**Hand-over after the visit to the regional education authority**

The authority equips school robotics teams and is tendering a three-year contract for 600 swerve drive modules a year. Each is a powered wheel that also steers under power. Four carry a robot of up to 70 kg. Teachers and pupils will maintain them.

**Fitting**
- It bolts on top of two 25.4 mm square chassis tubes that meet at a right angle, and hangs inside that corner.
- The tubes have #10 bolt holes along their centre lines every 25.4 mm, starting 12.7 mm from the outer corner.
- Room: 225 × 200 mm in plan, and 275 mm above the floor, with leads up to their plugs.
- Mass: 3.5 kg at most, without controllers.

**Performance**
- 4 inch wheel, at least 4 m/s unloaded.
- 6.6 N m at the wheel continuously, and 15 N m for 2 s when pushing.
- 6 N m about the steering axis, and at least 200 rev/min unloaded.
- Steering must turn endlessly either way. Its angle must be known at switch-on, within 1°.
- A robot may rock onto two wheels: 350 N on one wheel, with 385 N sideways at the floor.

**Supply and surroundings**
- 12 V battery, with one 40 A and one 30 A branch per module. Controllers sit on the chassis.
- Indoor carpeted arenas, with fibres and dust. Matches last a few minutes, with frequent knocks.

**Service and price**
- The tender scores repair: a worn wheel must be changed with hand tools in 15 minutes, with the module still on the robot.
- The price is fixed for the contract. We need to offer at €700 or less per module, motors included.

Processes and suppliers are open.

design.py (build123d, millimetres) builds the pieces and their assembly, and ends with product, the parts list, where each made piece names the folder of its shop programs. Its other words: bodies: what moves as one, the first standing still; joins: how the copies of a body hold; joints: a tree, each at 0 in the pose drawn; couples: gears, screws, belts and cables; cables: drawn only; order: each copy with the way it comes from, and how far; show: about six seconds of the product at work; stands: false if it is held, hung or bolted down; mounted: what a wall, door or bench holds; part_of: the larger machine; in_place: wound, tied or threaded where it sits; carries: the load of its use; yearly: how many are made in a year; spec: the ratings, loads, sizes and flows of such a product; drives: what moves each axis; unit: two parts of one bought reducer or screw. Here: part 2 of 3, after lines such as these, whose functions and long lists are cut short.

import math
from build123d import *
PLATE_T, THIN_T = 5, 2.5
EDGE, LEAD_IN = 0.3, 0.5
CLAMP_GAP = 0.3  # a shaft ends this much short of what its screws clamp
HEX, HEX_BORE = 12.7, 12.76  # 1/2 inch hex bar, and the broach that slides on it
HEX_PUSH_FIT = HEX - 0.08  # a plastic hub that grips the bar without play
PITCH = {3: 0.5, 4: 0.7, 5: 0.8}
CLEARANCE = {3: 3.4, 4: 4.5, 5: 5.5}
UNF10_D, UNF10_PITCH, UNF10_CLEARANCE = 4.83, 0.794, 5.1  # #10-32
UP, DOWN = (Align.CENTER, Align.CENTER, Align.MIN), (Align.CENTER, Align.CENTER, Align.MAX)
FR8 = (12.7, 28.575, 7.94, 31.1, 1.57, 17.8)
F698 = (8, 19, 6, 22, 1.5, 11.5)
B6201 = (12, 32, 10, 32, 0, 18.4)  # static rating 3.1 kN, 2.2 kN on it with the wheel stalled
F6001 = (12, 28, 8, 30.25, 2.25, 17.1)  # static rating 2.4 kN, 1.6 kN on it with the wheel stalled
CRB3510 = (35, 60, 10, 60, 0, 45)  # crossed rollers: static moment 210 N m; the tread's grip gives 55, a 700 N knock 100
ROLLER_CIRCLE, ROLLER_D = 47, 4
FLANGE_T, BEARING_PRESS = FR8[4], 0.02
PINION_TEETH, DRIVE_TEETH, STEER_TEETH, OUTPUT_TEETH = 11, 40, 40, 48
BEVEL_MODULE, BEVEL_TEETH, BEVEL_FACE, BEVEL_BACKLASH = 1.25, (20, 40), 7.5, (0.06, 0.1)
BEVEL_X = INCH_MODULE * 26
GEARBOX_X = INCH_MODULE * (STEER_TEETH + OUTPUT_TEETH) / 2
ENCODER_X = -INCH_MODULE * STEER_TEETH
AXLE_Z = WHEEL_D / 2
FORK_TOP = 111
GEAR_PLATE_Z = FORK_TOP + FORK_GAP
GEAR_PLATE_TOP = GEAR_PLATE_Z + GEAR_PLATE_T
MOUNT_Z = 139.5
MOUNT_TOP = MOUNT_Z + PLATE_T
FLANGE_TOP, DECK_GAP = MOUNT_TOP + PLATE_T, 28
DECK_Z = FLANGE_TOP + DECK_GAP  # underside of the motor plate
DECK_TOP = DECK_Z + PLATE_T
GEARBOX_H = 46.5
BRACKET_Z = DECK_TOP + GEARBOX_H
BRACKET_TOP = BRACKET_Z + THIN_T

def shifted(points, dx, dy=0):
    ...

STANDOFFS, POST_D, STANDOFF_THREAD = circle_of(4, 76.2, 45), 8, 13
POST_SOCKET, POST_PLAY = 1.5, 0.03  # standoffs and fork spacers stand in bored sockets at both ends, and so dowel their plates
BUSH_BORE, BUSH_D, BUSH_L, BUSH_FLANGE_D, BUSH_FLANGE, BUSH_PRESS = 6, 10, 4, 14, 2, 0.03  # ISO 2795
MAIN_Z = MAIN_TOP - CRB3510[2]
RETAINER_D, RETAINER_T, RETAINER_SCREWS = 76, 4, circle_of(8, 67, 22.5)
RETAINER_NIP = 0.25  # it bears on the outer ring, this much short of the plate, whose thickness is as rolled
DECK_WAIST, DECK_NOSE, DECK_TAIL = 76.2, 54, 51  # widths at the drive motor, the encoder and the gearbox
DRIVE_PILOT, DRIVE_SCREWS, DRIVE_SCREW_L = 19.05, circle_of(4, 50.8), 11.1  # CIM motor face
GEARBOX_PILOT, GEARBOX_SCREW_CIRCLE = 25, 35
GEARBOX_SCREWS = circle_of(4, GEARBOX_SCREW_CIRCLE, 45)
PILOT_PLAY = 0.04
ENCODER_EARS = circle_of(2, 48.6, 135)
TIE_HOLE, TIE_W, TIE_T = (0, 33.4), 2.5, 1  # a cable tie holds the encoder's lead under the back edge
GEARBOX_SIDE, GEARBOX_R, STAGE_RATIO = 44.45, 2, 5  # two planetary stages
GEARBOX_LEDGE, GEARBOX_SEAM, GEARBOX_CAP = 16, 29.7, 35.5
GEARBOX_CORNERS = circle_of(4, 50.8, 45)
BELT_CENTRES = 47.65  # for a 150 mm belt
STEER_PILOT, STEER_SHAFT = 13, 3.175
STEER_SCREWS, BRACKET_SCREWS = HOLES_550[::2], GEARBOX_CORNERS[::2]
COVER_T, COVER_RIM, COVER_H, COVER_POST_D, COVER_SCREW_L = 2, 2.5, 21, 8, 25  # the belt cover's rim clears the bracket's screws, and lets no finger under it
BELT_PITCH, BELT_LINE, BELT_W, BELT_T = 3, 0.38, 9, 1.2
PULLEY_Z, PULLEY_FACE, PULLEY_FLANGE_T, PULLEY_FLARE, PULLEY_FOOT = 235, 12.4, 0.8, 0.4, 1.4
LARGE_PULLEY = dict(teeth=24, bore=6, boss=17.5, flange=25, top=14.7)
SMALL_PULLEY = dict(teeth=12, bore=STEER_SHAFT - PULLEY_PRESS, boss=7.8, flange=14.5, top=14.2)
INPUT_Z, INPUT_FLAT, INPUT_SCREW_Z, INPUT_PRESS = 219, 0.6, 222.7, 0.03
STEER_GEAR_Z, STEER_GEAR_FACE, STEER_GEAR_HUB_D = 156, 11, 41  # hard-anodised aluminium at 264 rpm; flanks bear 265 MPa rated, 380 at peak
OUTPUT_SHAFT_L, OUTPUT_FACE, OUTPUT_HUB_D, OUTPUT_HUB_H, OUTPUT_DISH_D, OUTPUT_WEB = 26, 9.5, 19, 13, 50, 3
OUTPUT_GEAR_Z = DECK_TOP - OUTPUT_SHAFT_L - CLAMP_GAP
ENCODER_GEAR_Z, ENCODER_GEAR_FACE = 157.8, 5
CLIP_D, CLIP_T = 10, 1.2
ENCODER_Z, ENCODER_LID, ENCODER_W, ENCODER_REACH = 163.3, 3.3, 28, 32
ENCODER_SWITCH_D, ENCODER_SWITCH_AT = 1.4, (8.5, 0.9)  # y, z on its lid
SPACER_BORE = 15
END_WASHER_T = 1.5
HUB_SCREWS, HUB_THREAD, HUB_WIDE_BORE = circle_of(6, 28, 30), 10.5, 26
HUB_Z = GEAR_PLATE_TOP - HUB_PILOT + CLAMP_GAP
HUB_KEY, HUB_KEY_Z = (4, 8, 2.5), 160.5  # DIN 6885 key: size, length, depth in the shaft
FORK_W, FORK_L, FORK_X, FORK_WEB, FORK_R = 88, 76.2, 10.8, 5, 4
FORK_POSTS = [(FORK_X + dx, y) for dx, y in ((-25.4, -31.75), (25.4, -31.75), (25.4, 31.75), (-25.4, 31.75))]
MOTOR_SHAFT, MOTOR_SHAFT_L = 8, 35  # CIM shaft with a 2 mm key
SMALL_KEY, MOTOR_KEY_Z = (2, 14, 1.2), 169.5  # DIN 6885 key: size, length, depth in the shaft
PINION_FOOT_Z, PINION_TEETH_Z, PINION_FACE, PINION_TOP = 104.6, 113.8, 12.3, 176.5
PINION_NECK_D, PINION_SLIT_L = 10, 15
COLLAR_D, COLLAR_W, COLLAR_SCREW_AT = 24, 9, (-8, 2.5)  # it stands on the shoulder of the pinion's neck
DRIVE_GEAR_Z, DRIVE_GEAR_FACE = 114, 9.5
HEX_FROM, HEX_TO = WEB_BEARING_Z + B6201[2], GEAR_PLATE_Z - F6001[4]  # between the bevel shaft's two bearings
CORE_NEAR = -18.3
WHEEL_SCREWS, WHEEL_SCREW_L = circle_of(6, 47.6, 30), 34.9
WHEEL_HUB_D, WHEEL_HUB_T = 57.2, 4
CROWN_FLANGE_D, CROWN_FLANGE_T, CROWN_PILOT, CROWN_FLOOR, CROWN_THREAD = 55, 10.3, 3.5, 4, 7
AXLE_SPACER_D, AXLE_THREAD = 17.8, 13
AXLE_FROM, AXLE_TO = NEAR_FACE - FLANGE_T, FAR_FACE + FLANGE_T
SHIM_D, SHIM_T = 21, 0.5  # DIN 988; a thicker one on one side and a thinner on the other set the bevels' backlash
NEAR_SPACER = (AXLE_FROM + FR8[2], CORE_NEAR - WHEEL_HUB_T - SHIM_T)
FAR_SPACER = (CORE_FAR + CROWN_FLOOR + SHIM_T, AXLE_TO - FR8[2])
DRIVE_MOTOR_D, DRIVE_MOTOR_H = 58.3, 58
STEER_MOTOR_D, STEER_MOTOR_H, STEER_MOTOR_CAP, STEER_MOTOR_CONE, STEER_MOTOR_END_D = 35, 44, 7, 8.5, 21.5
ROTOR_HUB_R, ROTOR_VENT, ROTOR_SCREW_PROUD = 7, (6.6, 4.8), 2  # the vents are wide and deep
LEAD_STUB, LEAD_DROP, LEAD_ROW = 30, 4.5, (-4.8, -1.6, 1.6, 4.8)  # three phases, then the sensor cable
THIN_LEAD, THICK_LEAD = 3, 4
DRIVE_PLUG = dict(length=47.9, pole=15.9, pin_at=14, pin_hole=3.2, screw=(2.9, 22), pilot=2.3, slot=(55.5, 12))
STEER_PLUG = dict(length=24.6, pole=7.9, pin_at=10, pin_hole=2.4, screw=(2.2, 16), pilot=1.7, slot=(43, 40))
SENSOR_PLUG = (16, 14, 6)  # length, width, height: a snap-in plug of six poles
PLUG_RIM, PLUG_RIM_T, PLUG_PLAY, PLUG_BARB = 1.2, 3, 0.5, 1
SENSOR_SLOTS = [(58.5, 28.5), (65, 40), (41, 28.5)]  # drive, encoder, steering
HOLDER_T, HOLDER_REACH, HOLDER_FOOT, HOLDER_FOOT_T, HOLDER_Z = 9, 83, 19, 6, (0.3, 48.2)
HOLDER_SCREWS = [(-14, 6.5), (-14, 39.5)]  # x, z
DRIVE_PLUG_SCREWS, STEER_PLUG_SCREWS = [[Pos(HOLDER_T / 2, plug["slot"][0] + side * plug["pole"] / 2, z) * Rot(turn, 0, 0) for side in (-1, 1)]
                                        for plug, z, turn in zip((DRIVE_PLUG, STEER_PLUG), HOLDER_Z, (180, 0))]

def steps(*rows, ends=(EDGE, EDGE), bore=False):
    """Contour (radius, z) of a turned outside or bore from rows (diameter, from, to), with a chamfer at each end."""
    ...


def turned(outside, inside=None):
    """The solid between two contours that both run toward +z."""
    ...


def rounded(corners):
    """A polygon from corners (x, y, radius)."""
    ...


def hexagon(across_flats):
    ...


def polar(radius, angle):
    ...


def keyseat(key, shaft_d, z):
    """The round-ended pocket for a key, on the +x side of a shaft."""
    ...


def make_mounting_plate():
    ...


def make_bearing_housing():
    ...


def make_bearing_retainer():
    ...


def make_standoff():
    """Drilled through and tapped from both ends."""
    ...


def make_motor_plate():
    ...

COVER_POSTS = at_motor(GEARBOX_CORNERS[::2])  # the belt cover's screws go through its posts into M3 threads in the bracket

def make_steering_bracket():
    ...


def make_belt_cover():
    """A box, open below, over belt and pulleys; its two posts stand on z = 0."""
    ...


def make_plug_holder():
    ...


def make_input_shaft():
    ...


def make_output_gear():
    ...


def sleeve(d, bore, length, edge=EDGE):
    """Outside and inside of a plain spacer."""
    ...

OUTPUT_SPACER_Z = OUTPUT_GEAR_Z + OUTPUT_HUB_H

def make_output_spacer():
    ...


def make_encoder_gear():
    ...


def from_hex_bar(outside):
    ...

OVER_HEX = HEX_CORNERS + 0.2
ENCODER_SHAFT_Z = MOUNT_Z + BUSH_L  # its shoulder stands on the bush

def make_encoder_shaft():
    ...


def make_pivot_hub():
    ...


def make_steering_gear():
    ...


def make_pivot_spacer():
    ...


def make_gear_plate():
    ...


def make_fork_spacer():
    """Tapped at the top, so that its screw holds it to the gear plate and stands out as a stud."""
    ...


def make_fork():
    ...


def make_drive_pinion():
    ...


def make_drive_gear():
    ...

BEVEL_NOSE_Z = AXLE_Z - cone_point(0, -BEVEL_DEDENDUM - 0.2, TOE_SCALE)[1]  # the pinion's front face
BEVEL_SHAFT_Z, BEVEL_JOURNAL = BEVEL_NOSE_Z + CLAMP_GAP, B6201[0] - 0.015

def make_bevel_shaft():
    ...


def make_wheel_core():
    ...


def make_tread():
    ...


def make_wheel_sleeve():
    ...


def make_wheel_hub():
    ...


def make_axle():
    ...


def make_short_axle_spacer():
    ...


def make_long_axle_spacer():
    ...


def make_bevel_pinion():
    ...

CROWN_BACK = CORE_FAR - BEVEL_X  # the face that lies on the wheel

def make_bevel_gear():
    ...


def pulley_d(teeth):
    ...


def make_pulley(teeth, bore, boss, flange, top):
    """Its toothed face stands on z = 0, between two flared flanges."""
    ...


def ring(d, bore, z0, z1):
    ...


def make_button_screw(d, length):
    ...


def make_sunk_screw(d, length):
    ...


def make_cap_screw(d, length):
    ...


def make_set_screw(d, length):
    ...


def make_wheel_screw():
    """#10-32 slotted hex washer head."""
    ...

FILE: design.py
def make_plug_screw(d, length):
    """Pan head tapping screw with a cross recess."""
    high = 0.8 * d
    with BuildPart() as screw:
        add(turned(steps((d, -length, 0), (1.9 * d, 0, high), ends=(LEAD_IN, LEAD_IN))))
        with Locations(Pos(0, 0, high), Pos(0, 0, high) * Rot(0, 0, 90)):
            Box(d, 0.5, high / 2, align=DOWN, mode=Mode.SUBTRACT)
    return screw.part


def make_lock_nut():
    with BuildPart() as nut:
        extrude(hexagon(8), 4.7)
        add(turned([(3.75, 4.7), (3.75, 5.6), (3.2, 6.2)]))
        Hole(5 / 2)
    return nut.part


def make_e_clip():
    with BuildPart() as clip:
        add(ring(20, CLIP_D, 0, CLIP_T))
        Box(20, 8.6, CLIP_T, align=(Align.MIN, Align.CENTER, Align.MIN), mode=Mode.SUBTRACT)
    return clip.part


def ball_row(size, play=0):
    _, d, width, _, _, inner = size
    across = (d - inner) / 2
    with BuildPart() as row:
        with Locations((0, 0, -width / 2)):
            Torus(inner / 2 + 0.22 * across, 0.42 * across + play)
    return row.part


def make_bearing_outer(size):
    """Outer ring with its flange and shields; the flange's face is at z = 0, the rest below."""
    _, d, width, flange_d, flange_t, inner = size
    shield, race = inner / 2 + 0.05, d / 2 - (d - inner) / 5
    rows = [(d, -width, -flange_t), (flange_d, -flange_t, 0)] if flange_t else [(d, -width, 0)]
    with BuildPart() as outer:
        add(turned(steps(*rows), [(race, -width), (race, 0.2 - width), (shield, 0.2 - width), (shield, -0.2), (race, -0.2), (race, 0)]))
        add(ball_row(size, 0.02), mode=Mode.SUBTRACT)
    return outer.part


def make_bearing_inner(size, hex_bore=False):
    with BuildPart() as inner:
        Cylinder(size[5] / 2, size[2], align=DOWN)
        add(ball_row(size))
        if hex_bore:
            extrude(hexagon(HEX_BORE), -size[2], mode=Mode.SUBTRACT)
        else:
            Hole(size[0] / 2)
    return inner.part


def roller_row(play=0):
    r, z, half = ROLLER_CIRCLE / 2, CRB3510[2] / 2, ROLLER_D / math.sqrt(2) + play
    with BuildPart() as row:
        with BuildSketch(Plane.XZ):
            Polygon((r - half, z), (r, z - half), (r + half, z), (r, z + half), align=None)
        revolve(axis=Axis.Z)
    return row.part


def make_main_bearing_outer():
    """With its two seals; it stands on z = 0."""
    _, d, width, _, _, inner = CRB3510
    race, seal = 2 * ROLLER_CIRCLE - inner, inner + 0.1
    with BuildPart() as outer:
        add(turned(steps((d, 0, width)), steps((race, 0, EDGE), (seal, EDGE, width - EDGE), (race, width - EDGE, width), ends=(0, 0))))
        add(roller_row(0.02), mode=Mode.SUBTRACT)
    return outer.part


def make_main_bearing_inner():
    with BuildPart() as inner:
        add(turned(steps((CRB3510[5], 0, CRB3510[2]), ends=(0, 0)), steps((CRB3510[0], 0, CRB3510[2]), bore=True)))
        add(roller_row())
    return inner.part


def make_bush():
    neck = BUSH_L - BUSH_FLANGE
    return turned(steps((BUSH_D + BUSH_PRESS, 0, neck), (BUSH_FLANGE_D, neck, BUSH_L)), steps((BUSH_BORE, 0, BUSH_L), bore=True))


def make_collar():
    """Slit on -x; its screw lies along y."""
    x, y = COLLAR_SCREW_AT
    with BuildPart() as collar:
        add(turned(*sleeve(COLLAR_D, PINION_NECK_D, COLLAR_W)))
        Box(COLLAR_D, 1.2, COLLAR_W, align=(Align.MAX, Align.CENTER, Align.MIN), mode=Mode.SUBTRACT)
        with Locations(Pos(x, 0, COLLAR_W / 2) * Rot(-90, 0, 0)):
            add(turned(steps((3, -COLLAR_D / 2, 0), (CLEARANCE[3], 0, y), (5.8, y, COLLAR_D / 2), ends=(0, 0))), mode=Mode.SUBTRACT)
    return collar.part


def make_belt():
    large, small = pulley_d(LARGE_PULLEY["teeth"]) / 2, pulley_d(SMALL_PULLEY["teeth"]) / 2
    lean = math.asin((large - small) / BELT_CENTRES)
    with BuildPart() as belt:
        with BuildSketch():
            for grow, mode in ((BELT_T, Mode.ADD), (0.01, Mode.SUBTRACT)):
                (x0, y0), (x1, y1) = polar(large + grow, -lean), polar(small + grow, -lean)
                y1 -= BELT_CENTRES
                with BuildLine():
                    ThreePointArc((x0, y0), (0, large + grow), (-x0, y0))
                    Line((-x0, y0), (-x1, y1))
                    ThreePointArc((-x1, y1), (0, -BELT_CENTRES - small - grow), (x1, y1))
                    Line((x1, y1), (x0, y0))
                make_face(mode=mode)
        extrude(amount=BELT_W / 2, both=True)
    return belt.part


TIE_SPAN = DECK_WAIST / 2 - TIE_HOLE[1] - math.sqrt(CLEARANCE[3] ** 2 - TIE_W**2) / 2  # from its hole's wall to the plate's edge
TIE_Y = (DECK_WAIST - TIE_SPAN) / 2


def make_cable_tie():
    """Round the motor plate's edge and the lead under it; z = 0 is the plate's underside."""
    with BuildPart() as tie:
        for grow, mode in ((TIE_T, Mode.ADD), (0, Mode.SUBTRACT)):
            side, low, high = TIE_SPAN / 2 + grow, -THIN_LEAD - grow, PLATE_T + grow
            with BuildSketch(Plane.YZ):
                add(rounded([(-side, low, THIN_LEAD / 2 + grow), (side, low, THIN_LEAD / 2 + grow), (side, high, grow), (-side, high, grow)]))
            extrude(amount=TIE_W / 2, both=True, mode=mode)
        with Locations((0, (TIE_SPAN + TIE_T) / 2, PLATE_T / 2)):
            Box(4.5, 3.5, 4.5, align=(Align.CENTER, Align.MIN, Align.CENTER))
    return tie.part


def make_power_plug(size):
    """Its retaining holes are at x = 0 and the leads enter at -x; the hoods over the contacts key it."""
    length, pole, pin_at = size["length"], size["pole"], size["pin_at"]
    with BuildPart() as plug:
        with BuildSketch(Plane.YZ.offset(-pin_at)):
            Rectangle(3 * pole, pole)
        extrude(amount=length)
        with BuildSketch(Plane.YZ.offset(length - pin_at)):
            with Locations((0, pole / 5)):
                with GridLocations(pole, 1, 3, 1):
                    Rectangle(0.75 * pole, pole / 3)
        extrude(amount=-length / 3, mode=Mode.SUBTRACT)
        with GridLocations(1, pole, 1, 2):
            Hole(size["pin_hole"] / 2)
    return plug.part


def make_sensor_plug():
    """It is pushed into the holder along +x up to its rim, and two barbed arms spring out behind the wall. One corner is keyed."""
    (length, wide, high), arm, slit = SENSOR_PLUG, 0.8, 1.1
    nose, side, catch = length - PLUG_RIM_T, wide / 2, HOLDER_T + 0.3
    with BuildPart() as plug:
        with BuildSketch(Plane.YZ):
            Rectangle(wide + 2 * PLUG_RIM, high + 2 * PLUG_RIM)
        extrude(amount=-PLUG_RIM_T)
        with BuildSketch():
            Rectangle(nose, wide - 2 * (arm + slit), align=(Align.MIN, Align.CENTER))
            Polygon((0, side - arm), (nose, side - arm), (nose, side), (catch, side + PLUG_BARB), (catch, side), (0, side), align=None)
            mirror(about=Plane.XZ)
        extrude(amount=high / 2, both=True)
        with BuildSketch(Plane.YZ.offset(nose)):
            with GridLocations(2.5, 2.5, 3, 2):
                Rectangle(1.2, 1.2)
            with Locations((side - arm - slit, high / 2)):
                Rectangle(1.4, 1.4)
        extrude(amount=-length / 3, mode=Mode.SUBTRACT)
    return plug.part


# ======== Bought: motors, gearbox and encoder. Each motor's face is at z = 0 and its body above

DRIVE_STATOR = dict(tube=18, d=42, z0=19, z1=43)
STEER_STATOR = dict(tube=9, d=27, z0=13, z1=29)


def make_stator(tube, d, z0, z1):
    """Twelve-pole lamination stack."""
    with BuildPart() as stator:
        with BuildSketch(Plane.XY.offset(z0)):
            Circle(d / 2)
            Circle(0.45 * d, mode=Mode.SUBTRACT)
            with PolarLocations(d / 2, 12, start_angle=15):
                Rectangle(0.2 * d, 0.04 * d, mode=Mode.SUBTRACT)
            with PolarLocations(0, 12):
                Rectangle(0.47 * d, 0.06 * d, align=(Align.MIN, Align.CENTER))
            Circle(tube / 2 + 0.06 * d)
            Circle(tube / 2, mode=Mode.SUBTRACT)
        extrude(amount=z1 - z0)
    return stator.part


def make_winding(tube, d, z0, z1):
    with BuildPart() as winding:
        add(turned(*[steps((size, z0 - 0.08 * d, z1 + 0.08 * d), ends=(0.8, 0.8), bore=bore) for size, bore in ((0.86 * d, False), (tube + 0.16 * d, True))]))
        with BuildSketch(Plane.XY.offset(z0)):
            with PolarLocations(0, 12):
                Rectangle(0.47 * d, 0.06 * d, align=(Align.MIN, Align.CENTER))
        extrude(amount=z1 - z0, mode=Mode.SUBTRACT)
    return winding.part


def make_hall_board(tube, d, z):
    with BuildPart() as board:
        add(ring(d, tube, z, z + 1.2))
        with Locations((0, 0, z + 1.2)):
            with PolarLocations(d / 2 - 1.5, 3):
                Box(1.5, 3, 1.6, align=UP)
    return board.part


DRIVE_LEAD_ANGLES, DRIVE_LEAD_Z, DRIVE_SENSOR_Z = (60, 70, 80), 8, 14


def make_drive_motor_case():
    r, tube = DRIVE_MOTOR_D / 2, DRIVE_STATOR["tube"] / 2
    pilot, bore = (DRIVE_PILOT - PILOT_PLAY) / 2, MOTOR_SHAFT / 2 + 0.02
    with BuildPart() as case:
        add(turned([(pilot - LEAD_IN, -3.5), (pilot, LEAD_IN - 3.5), (pilot, 0), (r, 0), (r, DRIVE_MOTOR_H - EDGE), (r - EDGE, DRIVE_MOTOR_H)]))
        add(ring(2 * bore, 0, -3.5, DRIVE_STATOR["z1"]), mode=Mode.SUBTRACT)
        add(turned([(r - 1.5, 10), (r - 1.5, DRIVE_MOTOR_H - 2)], [(tube, 10), (tube, DRIVE_STATOR["z1"]), (0, DRIVE_STATOR["z1"]), (0, DRIVE_MOTOR_H - 2)]), mode=Mode.SUBTRACT)
        with Locations(*DRIVE_SCREWS):
            Cylinder(UNF10_D / 2, 7, align=UP, mode=Mode.SUBTRACT)
    return case.part


def make_drive_motor_rotor():
    shaft, bell, top = MOTOR_SHAFT / 2 - 0.005, DRIVE_STATOR["d"] / 2 + 0.5, DRIVE_MOTOR_H - 6
    with BuildPart() as rotor:
        add(turned([(shaft - LEAD_IN, -MOTOR_SHAFT_L), (shaft, LEAD_IN - MOTOR_SHAFT_L), (shaft, DRIVE_STATOR["z1"] + 0.1), (7, DRIVE_STATOR["z1"] + 0.1),
                    (7, top - 3), (bell, top - 3), (bell, 16), (bell + 4.5, 16), (bell + 4.5, top)]))
        add(keyseat(SMALL_KEY, MOTOR_SHAFT, MOTOR_KEY_Z - DECK_TOP), mode=Mode.SUBTRACT)
    return rotor.part


def make_steering_motor_case():
    r, tube, pilot = STEER_MOTOR_D / 2, STEER_STATOR["tube"] / 2, (STEER_PILOT - PILOT_PLAY) / 2
    with BuildPart() as case:
        add(turned([(pilot - EDGE, -4), (pilot, EDGE - 4), (pilot, 0), (r, 0), (r, STEER_MOTOR_CAP), (tube, STEER_MOTOR_CAP), (tube, STEER_STATOR["z1"])]))
        with BuildSketch(Plane.YZ.offset(r - 2)):
            with Locations(*[(y, LEAD_DROP) for y in LEAD_ROW]):
                Circle(THIN_LEAD / 2)
        extrude(amount=LEAD_STUB - r + 2)
        Hole(STEER_SHAFT / 2 + 0.02)
        with Locations(*[(x, -y) for x, y in STEER_SCREWS]):
            Cylinder(3 / 2, 6.5, align=UP, mode=Mode.SUBTRACT)
    return case.part


def make_steering_motor_rotor():
    """The can turns; it has vents in its cone, through which its set screw shows."""
    r, shaft, cone = STEER_MOTOR_D / 2, STEER_SHAFT / 2, STEER_MOTOR_H - STEER_MOTOR_CONE
    bell, end = STEER_STATOR["d"] / 2 + 0.4, BRACKET_Z - PULLEY_Z - SMALL_PULLEY["top"]
    with BuildPart() as rotor:
        add(turned([(shaft - EDGE, end), (shaft, end + EDGE), (shaft, STEER_STATOR["z1"] + 0.1), (3.5, STEER_STATOR["z1"] + 0.1), (3.5, cone - 1), (bell, cone - 1),
                    (bell, STEER_MOTOR_CAP + 0.5), (r, STEER_MOTOR_CAP + 0.5), (r, cone), (STEER_MOTOR_END_D / 2, STEER_MOTOR_H)]))
        with Locations((0, 0, STEER_MOTOR_H)):
            with PolarLocations(ROTOR_HUB_R, 4):
                Box(r, *ROTOR_VENT, align=(Align.MIN, Align.CENTER, Align.MAX), mode=Mode.SUBTRACT)
    return rotor.part


def make_steering_motor_set_screw():
    """What stands out of the rotor's hub."""
    with BuildPart() as screw:
        Cylinder(3 / 2, ROTOR_SCREW_PROUD, align=UP)
        with BuildSketch(Plane.XY.offset(ROTOR_SCREW_PROUD)):
            add(hexagon(1.5))
        extrude(amount=-1.2, mode=Mode.SUBTRACT)
    return screw.part


RING_GEAR_D, STAGE_Z, STAGE_H = 36, (16, 26), 9.5  # each planetary stage, from its carrier's underside


def gearbox_block(z0, z1, corner_r):
    """A length of the square case; its corners are scooped out round the tie screws."""
    with BuildPart() as block:
        with BuildSketch(Plane.XY.offset(z0)):
            RectangleRounded(GEARBOX_SIDE, GEARBOX_SIDE, corner_r)
        extrude(amount=z1 - z0)
        chamfer(block.faces().filter_by(Plane.XY).edges(), EDGE)
        with Locations(*[(1.08 * x, 1.08 * y, GEARBOX_LEDGE) for x, y in GEARBOX_CORNERS]):
            Cylinder(5, GEARBOX_CAP - GEARBOX_LEDGE, align=UP, mode=Mode.SUBTRACT)
    return block.part


def holder_threads():
    with BuildPart() as holes:
        with BuildSketch(Plane.XZ.offset(-GEARBOX_SIDE / 2)):
            with Locations(*HOLDER_SCREWS):
                Circle(4 / 2)
        extrude(amount=6.5)
    return holes.part


def make_gearbox_case():
    with BuildPart() as case:
        add(gearbox_block(0, GEARBOX_SEAM, GEARBOX_R))
        add(turned(steps((GEARBOX_PILOT - PILOT_PLAY, -3, 0), ends=(LEAD_IN, 0))))
        with Locations(*GEARBOX_CORNERS):
            add(ring(4.8, 0, GEARBOX_LEDGE, GEARBOX_SEAM))
        add(turned(steps((OUTPUT_HUB_D + 0.04, -3, STAGE_Z[0] - 0.1), (RING_GEAR_D, STAGE_Z[0] - 0.1, GEARBOX_SEAM), ends=(0, 0))), mode=Mode.SUBTRACT)
        with Locations(*GEARBOX_SCREWS):
            Cylinder(4 / 2, 9, align=UP, mode=Mode.SUBTRACT)
        add(holder_threads(), mode=Mode.SUBTRACT)
    return case.part


COUPLER_D, COUPLER_Z = 16, (35.9, 44.2)


def make_gearbox_cap():
    with BuildPart() as cap:
        add(gearbox_block(GEARBOX_SEAM, GEARBOX_H, 2 * GEARBOX_R))
        with Locations(*GEARBOX_CORNERS):
            add(ring(7.5, 0, GEARBOX_SEAM, GEARBOX_CAP))
        low, high = COUPLER_Z[0] - 0.1, COUPLER_Z[1] + 0.1
        add(turned(steps((RING_GEAR_D, GEARBOX_SEAM, low), (COUPLER_D + 0.04, low, high), (F698[1] + 0.1, high, GEARBOX_H), ends=(0, 0))), mode=Mode.SUBTRACT)
        with Locations(*[(x, y, GEARBOX_H) for x, y in BRACKET_SCREWS]):
            Cylinder(4 / 2, 8, align=DOWN, mode=Mode.SUBTRACT)
        for side in (Plane.XZ, Plane.YZ):  # holes to the coupler's set screw, in the front and in the free side
            with BuildSketch(side):
                with Locations((0, INPUT_SCREW_Z - DECK_TOP)):
                    Circle(2.5)
            extrude(amount=GEARBOX_SIDE, mode=Mode.SUBTRACT)
        add(holder_threads(), mode=Mode.SUBTRACT)
    return cap.part


SUN_D = RING_GEAR_D / (STAGE_RATIO - 1)


def planet_stage(z):
    planet = (RING_GEAR_D - SUN_D) / 2
    with BuildPart() as stage:
        add(ring(RING_GEAR_D - 0.1, 0, z, z + 3.5))
        with PolarLocations((SUN_D + planet) / 2, 3):
            add(turned(steps((4, z + 3.5, z + 3.9), (planet - 0.1, z + 3.9, z + STAGE_H), ends=(0, 0))))
    return stage.part


def make_gearbox_output():
    end = -OUTPUT_SHAFT_L
    with BuildPart() as output:
        add(planet_stage(STAGE_Z[0]))
        add(ring(OUTPUT_HUB_D, 0, -PLATE_T, STAGE_Z[0]))
        add(from_hex_bar(steps((OVER_HEX, end, -PLATE_T), ends=(1, 0))))
        with Locations((0, 0, end)):
            Cylinder(5 / 2, AXLE_THREAD, align=UP, mode=Mode.SUBTRACT)
    return output.part


def make_gearbox_carrier():
    with BuildPart() as carrier:
        add(planet_stage(STAGE_Z[1]))
        add(ring(SUN_D, 0, STAGE_Z[0] + 3.6, STAGE_Z[1]))
    return carrier.part


def make_gearbox_input():
    """The first sun with its coupler; the set screw is on +x."""
    with BuildPart() as coupler:
        add(turned(steps((SUN_D, STAGE_Z[1] + 3.6, COUPLER_Z[0]), (COUPLER_D, *COUPLER_Z), ends=(0, 0))))
        add(ring(F698[0], 0, INPUT_Z - DECK_TOP, GEARBOX_H), mode=Mode.SUBTRACT)
        with BuildSketch(Plane.YZ):
            with Locations((0, INPUT_SCREW_Z - DECK_TOP)):
                Circle(4 / 2)
        extrude(amount=COUPLER_D, mode=Mode.SUBTRACT)
    return coupler.part


ENCODER_H, ENCODER_ROOF, ENCODER_HUB_D, ENCODER_LEAD_Z = DECK_Z - ENCODER_Z, 12.5, 19, ENCODER_Z + 8.5


def encoder_outline(inset, reach):
    half = ENCODER_W / 2 - inset
    with BuildSketch() as sketch:
        Circle(half)
        add(rounded([(-half, 0, 0), (half, 0, 0), (half, reach, 4), (-half, reach, 4)]))
    return sketch.sketch


def make_encoder_case():
    """Its lid's underside is at z = 0; two ears reach up to the motor plate."""
    with BuildPart() as case:
        extrude(encoder_outline(1, ENCODER_REACH - 5), ENCODER_LID)
        with BuildSketch(Plane.XY.offset(ENCODER_LID)):
            add(encoder_outline(0, ENCODER_REACH))
        extrude(amount=ENCODER_ROOF - ENCODER_LID)
        with BuildSketch(Plane.XY.offset(ENCODER_H)):
            SlotCenterPoint((0, 0), ENCODER_EARS[0], 11)
        extrude(amount=-5)
        add(ring(FR8[1] + 1, 0, ENCODER_ROOF, ENCODER_H), mode=Mode.SUBTRACT)
        with BuildSketch(Plane.XY.offset(ENCODER_LID + 1)):
            add(encoder_outline(1.5, ENCODER_REACH - 3))
        extrude(amount=ENCODER_ROOF - ENCODER_LID - 2.5, mode=Mode.SUBTRACT)
        Hole(ENCODER_HUB_D / 2 + 0.05)
        with Locations(*ENCODER_EARS):
            Hole(3 / 2)
    return case.part


def make_encoder_board():
    with BuildPart() as board:
        with BuildSketch(Plane.XY.offset(ENCODER_LID + 1)):
            add(encoder_outline(1.5, ENCODER_REACH - 3))
            Circle(ENCODER_HUB_D / 2 + 1, mode=Mode.SUBTRACT)
        extrude(amount=1.2)
        with Locations((0, 15, ENCODER_LID + 2.2)):
            Box(5, 5, 1, align=UP)  # angle sensor
        with Locations((0, ENCODER_REACH - 6, ENCODER_LID + 2.2)):
            Box(SENSOR_PLUG[1], 6, 4.8, align=UP)  # its socket
    return board.part


def make_encoder_hub():
    with BuildPart() as hub:
        add(ring(ENCODER_HUB_D, 0, 0, ENCODER_ROOF))
        add(ring(ENCODER_HUB_D + 1.6, 0, ENCODER_LID + 1.1, ENCODER_ROOF - 1.6))  # magnet ring
        extrude(hexagon(HEX_PUSH_FIT), ENCODER_ROOF, mode=Mode.SUBTRACT)
    return hub.part


def make_encoder_switch():
    """The tip of its mode switch, on the lid's side."""
    with BuildPart() as switch:
        with BuildSketch(Plane.YZ.offset(1 - ENCODER_W / 2)):
            with Locations(ENCODER_SWITCH_AT):
                Circle(ENCODER_SWITCH_D / 2)
        extrude(amount=-0.6)
    return switch.part


if __name__ == "__main__":
    FLIP, ALONG_X = Rot(180, 0, 0), Rot(0, 90, 0)
    on_axle = lambda x: Pos(x, 0, AXLE_Z) * ALONG_X
    off_axle = lambda x: Pos(x, 0, AXLE_Z) * ALONG_X * FLIP
    gearbox = Pos(GEARBOX_X, 0, DECK_TOP)
    drive_motor = Pos(0, 0, DECK_TOP)
    steering_motor = Pos(GEARBOX_X, -BELT_CENTRES, BRACKET_Z) * FLIP
    encoder = Pos(ENCODER_X, 0, ENCODER_Z)
    # Each shaft is turned so that a gap faces its mate's tooth
    on_pinion = lambda z: Pos(0, 0, z) * Rot(0, 0, 180 / PINION_TEETH)
    on_bevel_shaft = lambda z: Pos(BEVEL_X, 0, z) * Rot(0, 0, 90)
    on_output = lambda z: Pos(GEARBOX_X, 0, z) * Rot(0, 0, 180 / OUTPUT_TEETH)
    on_encoder = lambda z: Pos(ENCODER_X, 0, z) * Rot(0, 0, 11 * 180 / STEER_TEETH)
    on_input = lambda z: Pos(GEARBOX_X, 0, z)
    on_steering_motor = lambda z: Pos(GEARBOX_X, -BELT_CENTRES, z)
    steering_rotor = steering_motor * Rot(0, 0, 135)
    plug_in = lambda slot, way: gearbox * (Pos(0, *slot) if way > 0 else Pos(HOLDER_T, *slot) * Rot(0, 0, 180))
    hex_bearings = [off_axle(AXLE_FROM), on_axle(AXLE_TO), on_encoder(DECK_TOP + FLANGE_T)]
    shaft_bearings = [on_bevel_shaft(HEX_TO) * FLIP, on_pinion(FORK_TOP + F6001[4])]  # the bevel shaft's upper one, and the pinion's
    shaft_ends = [off_axle(AXLE_FROM), on_axle(AXLE_TO), on_output(OUTPUT_GEAR_Z) * FLIP]

    standoff, fork_spacer, wheel_sleeve = make_standoff(), make_fork_spacer(), make_wheel_sleeve()
    m5x12, m4x12, m4x8, m3x8, unf10 = [make_button_screw(*size) for size in ((5, 12), (4, 12), (4, 8), (3, 8), (UNF10_D, DRIVE_SCREW_L))]
    sunk_m5x35, sunk_m5x20, sunk_m3x8, sunk_m3x10 = [make_sunk_screw(*size) for size in ((5, 35), (5, 20), (3, 8), (3, 10))]
    wheel_screw, lock_nut, cover_screw = make_wheel_screw(), make_lock_nut(), make_button_screw(3, COVER_SCREW_L)
    end_washer, shim = ring(20, 5.3, 0, END_WASHER_T), ring(SHIM_D, SPACER_BORE, 0, SHIM_T)
    hex_outer, hex_inner = make_bearing_outer(FR8), make_bearing_inner(FR8, hex_bore=True)
    shaft_outer, shaft_inner = make_bearing_outer(F6001), make_bearing_inner(F6001)
    sensor_plug, drive_plug_screw, plug_screw = make_sensor_plug(), make_plug_screw(*DRIVE_PLUG["screw"]), make_plug_screw(*STEER_PLUG["screw"])

    assembly = Compound(children=[
        Pos(0, 0, MOUNT_Z) * make_mounting_plate(),  # Mounting plate-1
        Pos(0, 0, MOUNT_TOP) * make_bearing_housing(),  # Bearing housing-1
        Pos(0, 0, MOUNT_Z - RETAINER_NIP) * FLIP * make_bearing_retainer(),  # Bearing retainer-1
        *[Pos(x, y, MOUNT_Z - RETAINER_NIP - RETAINER_T) * FLIP * sunk_m3x8 for x, y in RETAINER_SCREWS],  # Retainer screw
        Pos(0, 0, MAIN_Z) * make_main_bearing_outer(),  # Main bearing outer-1
        Pos(0, 0, MAIN_Z) * make_main_bearing_inner(),  # Main bearing inner-1
        *[Pos(x, y, FLANGE_TOP - POST_SOCKET) * standoff for x, y in STANDOFFS],  # Standoff
        *[Pos(x, y, MOUNT_Z) * FLIP * sunk_m5x20 for x, y in STANDOFFS],  # Standoff screw
        Pos(0, 0, DECK_Z) * make_motor_plate(),  # Motor plate-1
        *[Pos(x, y, DECK_TOP) * m5x12 for x, y in STANDOFFS],  # Motor plate screw

        drive_motor * make_drive_motor_case(),  # Drive motor case-1
        drive_motor * make_stator(**DRIVE_STATOR),  # Drive motor stator-1
        drive_motor * make_winding(**DRIVE_STATOR),  # Drive motor winding-1
        drive_motor * make_hall_board(DRIVE_STATOR["tube"], 50, 10),  # Drive motor sensor board-1
        on_pinion(DECK_TOP) * make_drive_motor_rotor(),  # Drive motor rotor-1
        *[Pos(x, y, DECK_Z) * FLIP * unf10 for x, y in DRIVE_SCREWS],  # Drive motor screw
        on_pinion(PINION_TEETH_Z) * make_drive_pinion(),  # Drive pinion-1
        on_pinion(MOTOR_KEY_Z) * keyseat(SMALL_KEY, MOTOR_SHAFT, 0),  # Key 2x2-1
        on_pinion(PINION_TOP - COLLAR_W) * make_collar(),  # Clamp collar-1
        on_pinion(PINION_TOP - COLLAR_W / 2) * Pos(*COLLAR_SCREW_AT) * Rot(-90, 0, 0) * make_cap_screw(3, 8),  # Collar screw-1

        gearbox * make_gearbox_case(),  # Gearbox case-1
        gearbox * make_gearbox_cap(),  # Gearbox cap-1
        on_output(DECK_TOP) * make_gearbox_output(),  # Gearbox output-1
        gearbox * make_gearbox_carrier(),  # Gearbox carrier-1
        on_input(DECK_TOP) * make_gearbox_input(),  # Gearbox input-1
        *[Pos(GEARBOX_X + x, y, DECK_Z) * FLIP * m4x12 for x, y in GEARBOX_SCREWS],  # Gearbox screw
        on_output(OUTPUT_SPACER_Z) * make_output_spacer(),  # Output spacer-1
        on_output(OUTPUT_GEAR_Z) * make_output_gear(),  # Output gear-1
        Pos(GEARBOX_X, 0, BRACKET_Z) * make_steering_bracket(),  # Steering bracket-1
        *[Pos(GEARBOX_X + x, y, BRACKET_TOP) * m4x8 for x, y in BRACKET_SCREWS],  # Bracket screw
        on_input(BRACKET_TOP + F698[4]) * make_bearing_outer(F698),  # Input bearing outer-1
        on_input(BRACKET_TOP + F698[4]) * make_bearing_inner(F698),  # Input bearing inner-1
        on_input(INPUT_Z) * make_input_shaft(),  # Input shaft-1
        on_input(INPUT_SCREW_Z) * Pos(F698[0] / 2 - INPUT_FLAT + 4, 0, 0) * ALONG_X * make_set_screw(4, 4),  # Set screw-1
        on_input(PULLEY_Z) * make_pulley(**LARGE_PULLEY),  # Large pulley-1
        steering_motor * make_steering_motor_case(),  # Steering motor case-1
        steering_motor * make_stator(**STEER_STATOR),  # Steering motor stator-1
        steering_motor * make_winding(**STEER_STATOR),  # Steering motor winding-1
        steering_motor * make_hall_board(STEER_STATOR["tube"], 26, STEER_MOTOR_CAP),  # Steering motor sensor board-1
        steering_rotor * make_steering_motor_rotor(),  # Steering motor rotor-1
        steering_rotor * Pos(ROTOR_HUB_R, 0, STEER_MOTOR_H - ROTOR_VENT[1] / 2) * ALONG_X * make_steering_motor_set_screw(),  # Steering motor set screw-1
        *[on_steering_motor(BRACKET_TOP) * Pos(x, y) * m3x8 for x, y in STEER_SCREWS],  # Steering motor screw
        on_steering_motor(PULLEY_Z) * make_pulley(**SMALL_PULLEY),  # Small pulley-1
        Pos(GEARBOX_X, 0, PULLEY_Z + PULLEY_FACE / 2) * make_belt(),  # Timing belt-1
        Pos(GEARBOX_X, 0, BRACKET_TOP) * make_belt_cover(),  # Belt cover-1
        *[Pos(GEARBOX_X + x, y, BRACKET_TOP + COVER_H) * cover_screw for x, y in COVER_POSTS],  # Cover screw

        Pos(ENCODER_X, 0, MOUNT_Z) * make_bush(),  # Encoder bush-1
        on_encoder(ENCODER_SHAFT_Z) * make_encoder_shaft(),  # Encoder shaft-1
        on_encoder(ENCODER_GEAR_Z - CLIP_T) * make_e_clip(),  # E-clip-1
        on_encoder(ENCODER_GEAR_Z) * make_encoder_gear(),  # Encoder gear-1
        encoder * make_encoder_case(),  # Encoder case-1
        encoder * make_encoder_board(),  # Encoder board-1
        encoder * make_encoder_switch(),  # Encoder switch-1
        on_encoder(ENCODER_Z) * make_encoder_hub(),  # Encoder hub-1
        *[Pos(ENCODER_X + x, y, DECK_TOP) * sunk_m3x10 for x, y in ENCODER_EARS],  # Encoder screw

        gearbox * make_plug_holder(),  # Plug holder-1
        *[gearbox * Pos(x, GEARBOX_SIDE / 2 + HOLDER_FOOT_T, z) * Rot(-90, 0, 0) * m4x12 for x, z in HOLDER_SCREWS],  # Holder screw
        gearbox * Pos(HOLDER_T / 2, *DRIVE_PLUG["slot"]) * make_power_plug(DRIVE_PLUG),  # Drive plug-1
        *[gearbox * place * drive_plug_screw for place in DRIVE_PLUG_SCREWS],  # Drive plug screw
        gearbox * Pos(HOLDER_T / 2, *STEER_PLUG["slot"]) * Rot(0, 0, 180) * make_power_plug(STEER_PLUG),  # Power plug-1
        *[gearbox * place * plug_screw for place in STEER_PLUG_SCREWS],  # Plug screw
        *[plug_in(slot, way) * sensor_plug for slot, way in zip(SENSOR_SLOTS, (1, 1, -1))],  # Sensor plug
        Pos(TIE_HOLE[0], TIE_Y, DECK_Z) * make_cable_tie(),  # Cable tie-1

        Pos(0, 0, HUB_Z) * make_pivot_hub(),  # Pivot hub-1
        Pos(0, 0, HUB_KEY_Z) * keyseat(HUB_KEY, CRB3510[0], 0),  # Key 4x4-1
        Pos(0, 0, STEER_GEAR_Z) * make_steering_gear(),  # Steering gear-1
        Pos(0, 0, GEAR_PLATE_TOP) * make_pivot_spacer(),  # Pivot spacer-1
        Pos(0, 0, GEAR_PLATE_Z) * make_gear_plate(),  # Gear plate-1
        *[Pos(x, y, GEAR_PLATE_Z) * FLIP * m4x12 for x, y in HUB_SCREWS],  # Hub screw
        *[Pos(x, y, GEAR_PLATE_TOP) * sunk_m5x35 for x, y in FORK_POSTS],  # Fork screw
        *[Pos(x, y, FORK_TOP - POST_SOCKET) * fork_spacer for x, y in FORK_POSTS],  # Fork spacer
        make_fork(),  # Fork-1
        *[Pos(x, y, FORK_TOP - FORK_WEB) * FLIP * lock_nut for x, y in FORK_POSTS],  # Lock nut
        *[place * shaft_outer for place in shaft_bearings],  # Shaft bearing outer
        *[place * shaft_inner for place in shaft_bearings],  # Shaft bearing inner

        on_bevel_shaft(HEX_FROM) * make_bearing_outer(B6201),  # Web bearing outer-1
        on_bevel_shaft(HEX_FROM) * make_bearing_inner(B6201),  # Web bearing inner-1
        on_bevel_shaft(BEVEL_SHAFT_Z) * make_bevel_shaft(),  # Bevel shaft-1
        on_bevel_shaft(DRIVE_GEAR_Z) * make_drive_gear(),  # Drive gear-1
        on_bevel_shaft(AXLE_Z) * FLIP * make_bevel_pinion(),  # Bevel pinion-1

        on_bevel_shaft(BEVEL_NOSE_Z) * FLIP * ring(12, 4.3, 0, 1),  # Pinion washer-1
        on_bevel_shaft(BEVEL_NOSE_Z - 1) * FLIP * make_button_screw(4, 10),  # Pinion screw-1

        on_axle(0) * make_wheel_core(),  # Wheel core-1
        on_axle(0) * make_tread(),  # Tread-1
        *[on_axle(CORE_NEAR) * Pos(x, y) * wheel_sleeve for x, y in WHEEL_SCREWS],  # Wheel sleeve
        on_axle(CORE_NEAR) * make_wheel_hub(),  # Wheel hub-1
        on_axle(BEVEL_X) * make_bevel_gear(),  # Bevel gear-1
        *[on_axle(CORE_NEAR - WHEEL_HUB_T) * Pos(x, y) * FLIP * Rot(0, 0, 60 * k) * wheel_screw for k, (x, y) in enumerate(WHEEL_SCREWS)],  # Wheel screw
        on_axle(AXLE_FROM + CLAMP_GAP) * make_axle(),  # Axle-1
        *[on_axle(x) * shim for x in (NEAR_SPACER[1], FAR_SPACER[0] - SHIM_T)],  # Mesh shim
        on_axle(NEAR_SPACER[0]) * make_short_axle_spacer(),  # Short axle spacer-1
        on_axle(FAR_SPACER[0]) * make_long_axle_spacer(),  # Long axle spacer-1
        *[place * hex_outer for place in hex_bearings],  # Hex bearing outer
        *[place * hex_inner for place in hex_bearings],  # Hex bearing inner
        *[place * end_washer for place in shaft_ends],  # End washer
        *[place * Pos(0, 0, END_WASHER_T) * m5x12 for place in shaft_ends],  # End screw
    ])


# ======== The product

def copies(name, *numbers):
    return [f"{name}-{n}" for n in numbers]


def every(name, count):
    return copies(name, *range(1, count + 1))


def ones(*names):
    return [f"{name}-1" for name in names]


def bearing(name, number=1):
    return [f"{name} bearing outer-{number}", f"{name} bearing inner-{number}"]


def made(name, material, finish, **more):
    return {name: {"folder": name.lower().replace(" ", "_"), "material": material, "finish": finish, **more}}


def unit(title, parts):
    """The parts of one bought unit: name: (finish, grams), and its tapped holes if it has any."""
    return {name: {"bought": title, "finish": part[0], "grams": part[1], **({"threads": part[2]} if part[2:] else {})} for name, part in parts.items()}


def locked(screw):
    """A screw that turns or shakes has a nylon patch; liquid locker would craze the wheel's polycarbonate."""
    return f"{screw} with locking patch"


def bought_bearing(name, title, grams):
    return unit(title, {f"{name} bearing outer": ("#b9b2aa paint", round(0.7 * grams)), f"{name} bearing inner": ("steel", round(0.3 * grams))})


def thread(d, start, end, male=False):
    return {"male": male, "d": d, "pitch": PITCH.get(d, UNF10_PITCH), "from": list(start), "to": list(end)}


def threads(d, places, z0, z1):
    return [thread(d, (x, y, z0), (x, y, z1)) for x, y in places]


def holder_thread(k):
    x, z = HOLDER_SCREWS[k]
    return [thread(4, (x, GEARBOX_SIDE / 2, z), (x, GEARBOX_SIDE / 2 - 6.5, z))]


def put(names, way=None, travel=None):
    return {"put": [names] if isinstance(names, str) else names, **({"from": way, "travel": travel} if way else {})}


def hinge(name, on, x, y, z, axis=(0, 0, 1), moves=None):
    return {"name": name, "type": "hinge", "on": on, "moves": moves or name, "at": [x, y, z], "axis": list(axis)}


def cable(d, colour, *stations):
    return {"d": d, "finish": f"{colour} rubber", "through": [["frame", list(place), list(way)] for place, way in stations]}


ABOVE, BELOW, LEFT, RIGHT, BEHIND = [0, 0, 1], [0, 0, -1], [-1, 0, 0], [1, 0, 0], [0, 1, 0]
PHASES = {"red": -1, "black": 0, "white": 1}  # and each one's place in its plug
HOLDER_X = GEARBOX_X + HOLDER_T / 2
PLUG_BACK = {"drive": DRIVE_PLUG["pin_at"], "steering": STEER_PLUG["pin_at"], "sensor": HOLDER_T / 2 + PLUG_RIM_T}  # from the holder's middle to where the leads enter


def drive_lead(d, colour, angle, z, plug, slot):
    """From the drive motor's back, behind the motor plate's screw, to its plug."""
    a, end = math.radians(angle), HOLDER_X - PLUG_BACK[plug]
    return cable(d, colour, ((*polar(DRIVE_MOTOR_D / 2, a), DECK_TOP + z), (*polar(1, a), 0)), ((end - 3, slot[0], DECK_TOP + slot[1]), RIGHT),
                 ((end, slot[0], DECK_TOP + slot[1]), RIGHT))


def steering_lead(colour, y, plug, slot):
    """From the steering motor's stub, round the gearbox's side and under the hole to its set screw, to its plug."""
    x0, y0, z0, z1, bend = GEARBOX_X + LEAD_STUB, y - BELT_CENTRES, BRACKET_Z - LEAD_DROP, DECK_TOP + slot[1], 16 - y
    return cable(THIN_LEAD, colour, ((x0, y0, z0), RIGHT), ((x0 + bend, y0 + bend, z0), BEHIND), ((x0 + bend, -3, INPUT_SCREW_Z - 7), BEHIND),
                 ((x0 + bend, slot[0] - bend, z1), BEHIND), ((x0, slot[0], z1), LEFT), ((HOLDER_X + PLUG_BACK[plug], slot[0], z1), LEFT))


def encoder_lead(slot):
    """From the encoder, through the tie under the motor plate's back edge, and up to its plug."""
    z, top, end, bend = DECK_Z - THIN_LEAD / 2, DECK_TOP + slot[1], HOLDER_X - PLUG_BACK["sensor"], 10
    return cable(THIN_LEAD, "grey", ((ENCODER_X, ENCODER_REACH, ENCODER_LEAD_Z), BEHIND), ((ENCODER_X + bend, ENCODER_REACH + bend, ENCODER_LEAD_Z), RIGHT),
                 ((TIE_HOLE[0] - TIE_W, TIE_Y, z), RIGHT), ((end - 2 * bend, TIE_Y, z), RIGHT), ((end - bend, TIE_Y + bend, z), BEHIND),
                 ((end - bend, slot[0], z + slot[0] - TIE_Y - bend), ABOVE), ((end - bend, slot[0], top - bend), ABOVE), ((end, slot[0], top), RIGHT))


AL, AL_HARD, GEAR_STEEL, SHAFT_STEEL = "aluminium 6061-T6", "aluminium 7075-T6", "case-hardening steel 16MnCr5", "alloy steel 42CrMo4"
ACETAL = "acetal (POM)"
BRIGHT, ANODISED, BLACK, DARK = "aluminium", "black anodised", "#101010 paint", "blackened steel"
DRIVE_MOTOR = ones("Drive motor case", "Drive motor stator", "Drive motor winding", "Drive motor sensor board", "Drive motor rotor")
STEER_MOTOR = ones("Steering motor case", "Steering motor stator", "Steering motor winding", "Steering motor sensor board", "Steering motor rotor", "Steering motor set screw")
ENCODER = ones("Encoder case", "Encoder board", "Encoder switch", "Encoder hub")
GEARBOX = ones("Gearbox case", "Gearbox cap", "Gearbox output", "Gearbox carrier", "Gearbox input")
DRIVE_RATIO = DRIVE_TEETH / PINION_TEETH * BEVEL_TEETH[1] / BEVEL_TEETH[0]
STEER_RATIO = LARGE_PULLEY["teeth"] / SMALL_PULLEY["teeth"] * STAGE_RATIO**2 * STEER_TEETH / OUTPUT_TEETH
KEY_WAY = [*polar(1, math.pi / PINION_TEETH), 0]
CLIP_WAY = [*polar(-1, 11 * math.pi / STEER_TEETH), 0]

product = {
    "name": "Coaxial swerve drive module",
    "yearly": 600,
    "pieces": {
        **made("Mounting plate", AL, BRIGHT),
        **made("Bearing housing", AL, BRIGHT),
        **made("Bearing retainer", AL, BRIGHT),
        **made("Standoff", AL, BRIGHT),
        **made("Motor plate", AL, BRIGHT),
        **made("Steering bracket", AL, ANODISED),
        **made("Plug holder", "PA12", "black plastic"),
        **made("Belt cover", "PA12", "black plastic"),
        **made("Input shaft", SHAFT_STEEL, DARK),
        **made("Output gear", AL_HARD, BRIGHT),
        **made("Output spacer", AL, ANODISED),
        **made("Encoder gear", ACETAL, "#555555 plastic"),
        **made("Encoder shaft", AL_HARD, "dark grey anodised"),
        **made("Pivot hub", AL_HARD, ANODISED),
        **made("Steering gear", AL_HARD, BRIGHT),
        **made("Pivot spacer", AL, BRIGHT),
        **made("Gear plate", AL, BRIGHT),
        **made("Fork spacer", AL, BRIGHT),
        **made("Fork", AL, BRIGHT),
        **made("Drive pinion", SHAFT_STEEL, DARK),
        **made("Drive gear", GEAR_STEEL, DARK),
        **made("Bevel shaft", SHAFT_STEEL, "steel"),
        **made("Wheel core", "PC", "black plastic"),
        **made("Tread", "TPU", "#d9d0bb plastic"),
        **made("Wheel sleeve", AL, BRIGHT),
        **made("Wheel hub", AL, BRIGHT),
        **made("Axle", SHAFT_STEEL, DARK),
        **made("Short axle spacer", AL, BRIGHT),
        **made("Long axle spacer", AL, BRIGHT),
        **unit("brushless motor 12 V 400 W, 5700 rpm, 2.6 N m stall, with Hall sensors", {
            "Drive motor case": (BLACK, 100, threads(UNF10_D, DRIVE_SCREWS, 0, 7)), "Drive motor stator": ("steel", 105), "Drive motor winding": ("copper", 70),
            "Drive motor sensor board": ("green plastic", 5), "Drive motor rotor": ("steel", 145)}),
        **unit("brushless motor 550, 12 V 280 W, 11000 rpm, 0.97 N m stall, with Hall sensors", {
            "Steering motor case": (BLACK, 28, threads(3, [(x, -y) for x, y in STEER_SCREWS], 0, 6.5)), "Steering motor stator": ("steel", 32),
            "Steering motor winding": ("copper", 22), "Steering motor sensor board": ("green plastic", 2), "Steering motor rotor": (BLACK, 58),
            "Steering motor set screw": ("zinc steel", 0.1)}),
        **unit("planetary gearbox 25:1, two stages, 1/2 inch hex output", {
            "Gearbox case": (BLACK, 110, threads(4, GEARBOX_SCREWS, 0, 9) + holder_thread(0)),
            "Gearbox cap": (BLACK, 60, threads(4, BRACKET_SCREWS, GEARBOX_H, GEARBOX_H - 8) + holder_thread(1)),
            "Gearbox output": ("steel", 100, threads(5, [(0, 0)], -OUTPUT_SHAFT_L, AXLE_THREAD - OUTPUT_SHAFT_L)),
            "Gearbox carrier": ("steel", 45),
            "Gearbox input": ("steel", 12, [thread(4, (COUPLER_D / 2, 0, INPUT_SCREW_Z - DECK_TOP), (F698[0] / 2, 0, INPUT_SCREW_Z - DECK_TOP))])}),
        **unit("absolute through-bore encoder 5 V, push-fit hub for 1/2 inch hex, M3 brass inserts in its ears", {
            "Encoder case": ("black plastic", 12, threads(3, ENCODER_EARS, ENCODER_H, ENCODER_H - 5)), "Encoder board": ("green plastic", 4),
            "Encoder switch": ("white plastic", 0.001), "Encoder hub": ("black plastic", 5)}),
        **bought_bearing("Main", "crossed roller bearing CRBH3510 UU 35x60x10, sealed", 130),
        **bought_bearing("Hex", "flanged ball bearing FR8ZZ 12.7x28.575x7.94, hex bore", 22),
        **bought_bearing("Web", "ball bearing 6201ZZ 12x32x10", 37),
        **bought_bearing("Shaft", "flanged ball bearing F6001ZZ 12x28x8", 24),
        **bought_bearing("Input", "flanged ball bearing F698ZZ 8x19x6", 8),
        "Bevel pinion": {"bought": "stock bevel pinion, module 1.25, 20 teeth, 1:2, case-hardened and lapped, 3/8 inch hex bore", "finish": DARK, "material": GEAR_STEEL, "grams": 39},
        "Bevel gear": {"bought": "stock bevel gear, module 1.25, 40 teeth, 2:1, case-hardened and lapped, 1/2 inch hex bore, for 1-7/8 inch wheel pattern", "finish": DARK,
                       "material": GEAR_STEEL, "grams": 186, "threads": threads(UNF10_D, WHEEL_SCREWS, CROWN_BACK, CROWN_BACK + CROWN_THREAD)},
        "Large pulley": {"bought": "timing pulley 3GT, 24 teeth, flanged, 6 mm bore", "finish": BLACK, "material": AL, "grams": 14},
        "Small pulley": {"bought": "timing pulley 3GT, 12 teeth, flanged, press fit for 550 motors", "finish": BLACK, "material": AL, "grams": 3},
        "Encoder bush": {"bought": "flanged bush 6x10x4, flange 14x2, sintered bronze", "finish": "bronze", "grams": 2.4},
        "Timing belt": {"bought": "timing belt 150-3GT-9", "finish": "black rubber", "material": "rubber CR", "grams": 3},
        "Clamp collar": {"bought": "clamp collar 10x24x9", "finish": "zinc steel", "grams": 22,
                         "threads": [thread(3, (COLLAR_SCREW_AT[0], -0.6, COLLAR_W / 2), (COLLAR_SCREW_AT[0], -8, COLLAR_W / 2))]},
        "Drive plug": {"bought": "keyed plug Powerpole 75, three poles, 120 A", "finish": "red plastic", "grams": 45},
        "Power plug": {"bought": "keyed plug Powerpole 45, three poles", "finish": "red plastic", "grams": 10},
        "Sensor plug": {"bought": "keyed snap-in panel plug, six poles", "finish": "white plastic", "material": "PA6", "grams": 1},
        "Drive plug screw": {"bought": "TAPPING 2.9x22"},
        "Plug screw": {"bought": "TAPPING 2.2x16"},
        "Cable tie": {"bought": "cable tie 2.5 x 100", "finish": "black plastic", "material": "PA6", "grams": 0.2},
        "Key 2x2": {"bought": "parallel key DIN 6885 A 2x2x14", "finish": "steel", "material": "steel C45"},
        "Key 4x4": {"bought": "parallel key DIN 6885 A 4x4x8", "finish": "steel", "material": "steel C45"},
        "E-clip": {"bought": "DIN6799 10"},
        "End washer": {"bought": "fender washer 5.3x20x1.5", "finish": "#7d868c paint", "grams": 3.4},
        "Pinion washer": {"bought": "fender washer 4.3x12x1", "finish": "zinc steel", "grams": 0.8},
        "Mesh shim": {"bought": "shim washer DIN 988 15x21x0.5", "finish": "steel", "grams": 0.7},
        "Lock nut": {"bought": "ISO7040 M5"},
        "Cover screw": {"bought": locked("ISO7380 M3x25")},
        "Retainer screw": {"bought": locked("ISO10642 M3x8")},
        "Steering motor screw": {"bought": locked("ISO7380 M3x8")},
        "Standoff screw": {"bought": locked("ISO10642 M5x20")},
        "Encoder screw": {"bought": "ISO10642 M3x10", "finish": "zinc steel"},
        "Motor plate screw": {"bought": locked("ISO7380 M5x12"), "finish": "zinc steel"},
        "End screw": {"bought": locked("ISO7380 M5x12")},
        "Fork screw": {"bought": locked("ISO10642 M5x35"), "finish": "zinc steel"},
        "Gearbox screw": {"bought": locked("ISO7380 M4x12")},
        "Hub screw": {"bought": locked("ISO7380 M4x12")},
        "Bracket screw": {"bought": locked("ISO7380 M4x8")},
        "Holder screw": {"bought": locked("ISO7380 M4x12")},
        "Pinion screw": {"bought": locked("ISO7380 M4x10")},
        "Collar screw": {"bought": locked("ISO4762 M3x8")},
        "Set screw": {"bought": locked("ISO4026 M4x4")},
        "Drive motor screw": {"bought": locked("button head screw #10-32 x 7/16"), "finish": DARK, "grams": 2.3, "threads": [thread(UNF10_D, (0, 0, 0), (0, 0, -DRIVE_SCREW_L), True)]},
        "Wheel screw": {"bought": locked("slotted hex washer head screw #10-32 x 1-3/8"), "finish": "zinc steel", "grams": 6,
                        "threads": [thread(UNF10_D, (0, 0, 0), (0, 0, -WHEEL_SCREW_L), True)]},
    },
    "bodies": {
        "frame": ["Mounting plate-1"],
        "fork": [*ones("Pivot hub", "Key 4x4", "Steering gear", "Pivot spacer", "Gear plate", "Fork", "Main bearing inner", "Web bearing outer"), *every("Shaft bearing outer", 2),
                 *every("Hub screw", 6), *every("Fork screw", 4), *every("Fork spacer", 4), *every("Lock nut", 4), *every("Hex bearing outer", 2)],
        "wheel": [*ones("Wheel core", "Tread", "Wheel hub", "Bevel gear", "Axle", "Short axle spacer", "Long axle spacer"), *every("Wheel sleeve", 6), *every("Wheel screw", 6),
                  *every("Mesh shim", 2), *every("Hex bearing inner", 2), *every("End washer", 2), *every("End screw", 2)],
        "bevel shaft": ones("Bevel shaft", "Drive gear", "Bevel pinion", "Pinion washer", "Pinion screw", "Web bearing inner", "Shaft bearing inner"),
        "drive rotor": [*ones("Drive motor rotor", "Drive pinion", "Key 2x2", "Clamp collar", "Collar screw"), "Shaft bearing inner-2"],
        "gearbox output": [*ones("Gearbox output", "Output spacer", "Output gear"), "End washer-3", "End screw-3"],
        "gearbox carrier": ["Gearbox carrier-1"],
        "gearbox input": ones("Gearbox input", "Input shaft", "Set screw", "Large pulley", "Input bearing inner"),
        "steering rotor": ones("Steering motor rotor", "Steering motor set screw", "Small pulley"),
        "encoder shaft": [*ones("Encoder shaft", "E-clip", "Encoder gear", "Encoder hub"), "Hex bearing inner-3"],
    },
    "joins": [
        *[[outer, seat_in, "press"] for outer, seat_in in (
            ("Main bearing outer-1", "Mounting plate-1"), ("Main bearing outer-1", "Bearing housing-1"), ("Hex bearing outer-1", "Fork-1"), ("Hex bearing outer-2", "Fork-1"),
            ("Hex bearing outer-3", "Motor plate-1"), ("Shaft bearing outer-2", "Fork-1"), ("Web bearing outer-1", "Fork-1"), ("Shaft bearing outer-1", "Gear plate-1"),
            ("Input bearing outer-1", "Steering bracket-1"), ("Encoder bush-1", "Mounting plate-1"), ("Input shaft-1", "Large pulley-1"),
            ("Steering motor rotor-1", "Small pulley-1"), ("Encoder shaft-1", "Encoder gear-1"), ("Encoder shaft-1", "Encoder hub-1"))],
        *[[plug, "Plug holder-1", "snap"] for plug in every("Sensor plug", 3)],
        ["Cable tie-1", "Motor plate-1", "tie"],
        ["Clamp collar-1", "Drive pinion-1", "clamp"],
        ["Drive pinion-1", "Drive motor rotor-1", "clamp"],  # the collar shuts the pinion's slit neck on the shaft
        ["E-clip-1", "Encoder shaft-1", "snap"],
        ["Tread-1", "Wheel core-1", "overmould"],  # TPU bonds to polycarbonate in the mould
    ],
    "joints": [
        hinge("steer", "frame", 0, 0, MOUNT_TOP, moves="fork"),
        hinge("wheel", "fork", 0, 0, AXLE_Z, axis=RIGHT),
        hinge("bevel shaft", "fork", BEVEL_X, 0, FORK_TOP),
        hinge("drive rotor", "fork", 0, 0, FORK_TOP),  # it runs in the motor and in the fork; counted from the fork
        hinge("gearbox output", "frame", GEARBOX_X, 0, DECK_TOP),
        hinge("gearbox carrier", "frame", GEARBOX_X, 0, DECK_TOP + STAGE_Z[1]),
        hinge("gearbox input", "frame", GEARBOX_X, 0, BRACKET_Z),
        hinge("steering rotor", "frame", GEARBOX_X, -BELT_CENTRES, BRACKET_Z),
        hinge("encoder shaft", "frame", ENCODER_X, 0, DECK_TOP),
    ],
    "couples": [
        {"follows": "bevel shaft", "drive": "wheel", "ratio": BEVEL_TEETH[1] / BEVEL_TEETH[0], "between": ["Bevel pinion-1", "Bevel gear-1"]},
        {"follows": "drive rotor", "drive": "bevel shaft", "ratio": -DRIVE_TEETH / PINION_TEETH, "between": ["Drive pinion-1", "Drive gear-1"]},
        {"follows": "encoder shaft", "drive": "steer", "ratio": -1, "between": ["Encoder gear-1", "Steering gear-1"]},
        {"follows": "gearbox output", "drive": "steer", "ratio": -STEER_TEETH / OUTPUT_TEETH, "between": ["Output gear-1", "Steering gear-1"]},
        {"follows": "gearbox carrier", "drive": "gearbox output", "ratio": STAGE_RATIO, "between": ["Gearbox carrier-1", "Gearbox output-1"], "unit": True},
        {"follows": "gearbox input", "drive": "gearbox carrier", "ratio": STAGE_RATIO, "between": ["Gearbox input-1", "Gearbox carrier-1"], "unit": True},
        {"follows": "steering rotor", "drive": "gearbox input", "between": ["Small pulley-1", "Large pulley-1"], "belt": "Timing belt-1"},
    ],
    "drives": [
        # 0.18 N m at the 20 A limit and 0.37 N m at the 40 A allowed for a moment, through belt, gearbox and gears at 80 %
        {"joint": "steer", "by": ["Steering motor stator-1", "Steering motor rotor-1"], "rated": round(0.18 * STEER_RATIO * 0.8, 1),
         "peak": round(0.37 * STEER_RATIO * 0.8), "speed": round(11000 * 6 / STEER_RATIO)},
        # 0.99 N m at 40 A and 2.6 N m at stall; the two meshes' losses, about 5 %, are left out
        {"joint": "wheel", "by": ["Drive motor stator-1", "Drive motor rotor-1"], "rated": round(0.99 * DRIVE_RATIO, 1),
         "peak": round(2.6 * DRIVE_RATIO), "speed": round(5700 * 6 / DRIVE_RATIO), "with": "steer"},
    ],
    # Supply: the robot's 12 V battery and 120 A main breaker, which is its stop switch. Both controllers are on the chassis, on one CAN bus.
    # 12 V through a 40 A breaker to the drive controller: three 12 AWG silicone phases through Drive plug-1 (120 A) to the drive motor.
    # It limits the phase current to 105 A for 2 s (the leads warm by 10 K), then to 40 A, and cuts off at 100 C on the motor's thermistor.
    # 12 V through a 30 A breaker to the steering controller, set to 20 A (40 A for a moment): three 14 AWG phases through Power plug-1 (45 A) to the steering motor.
    # 5 V, 20 mA from each controller: six-wire cables through Sensor plug-1 and -3 to the motors' Hall boards and thermistors.
    # 5 V, 30 mA from the steering controller: a six-wire cable through Sensor plug-2 to the encoder, whose pulse-width signal it reads.
    # There is no brake or fan
    "cables": [
        *[drive_lead(THICK_LEAD, colour, DRIVE_LEAD_ANGLES[k + 1], DRIVE_LEAD_Z, "drive", *shifted([DRIVE_PLUG["slot"]], k * DRIVE_PLUG["pole"])) for colour, k in PHASES.items()],
        drive_lead(THIN_LEAD, "grey", DRIVE_LEAD_ANGLES[1], DRIVE_SENSOR_Z, "sensor", SENSOR_SLOTS[0]),
        *[steering_lead("black", LEAD_ROW[k + 1], "steering", *shifted([STEER_PLUG["slot"]], -k * STEER_PLUG["pole"])) for k in PHASES.values()],
        steering_lead("black", LEAD_ROW[3], "sensor", SENSOR_SLOTS[2]),
        encoder_lead(SENSOR_SLOTS[1]),
    ],
    "order": [
        put("Mounting plate-1"),
        put("Encoder bush-1", ABOVE, 10),
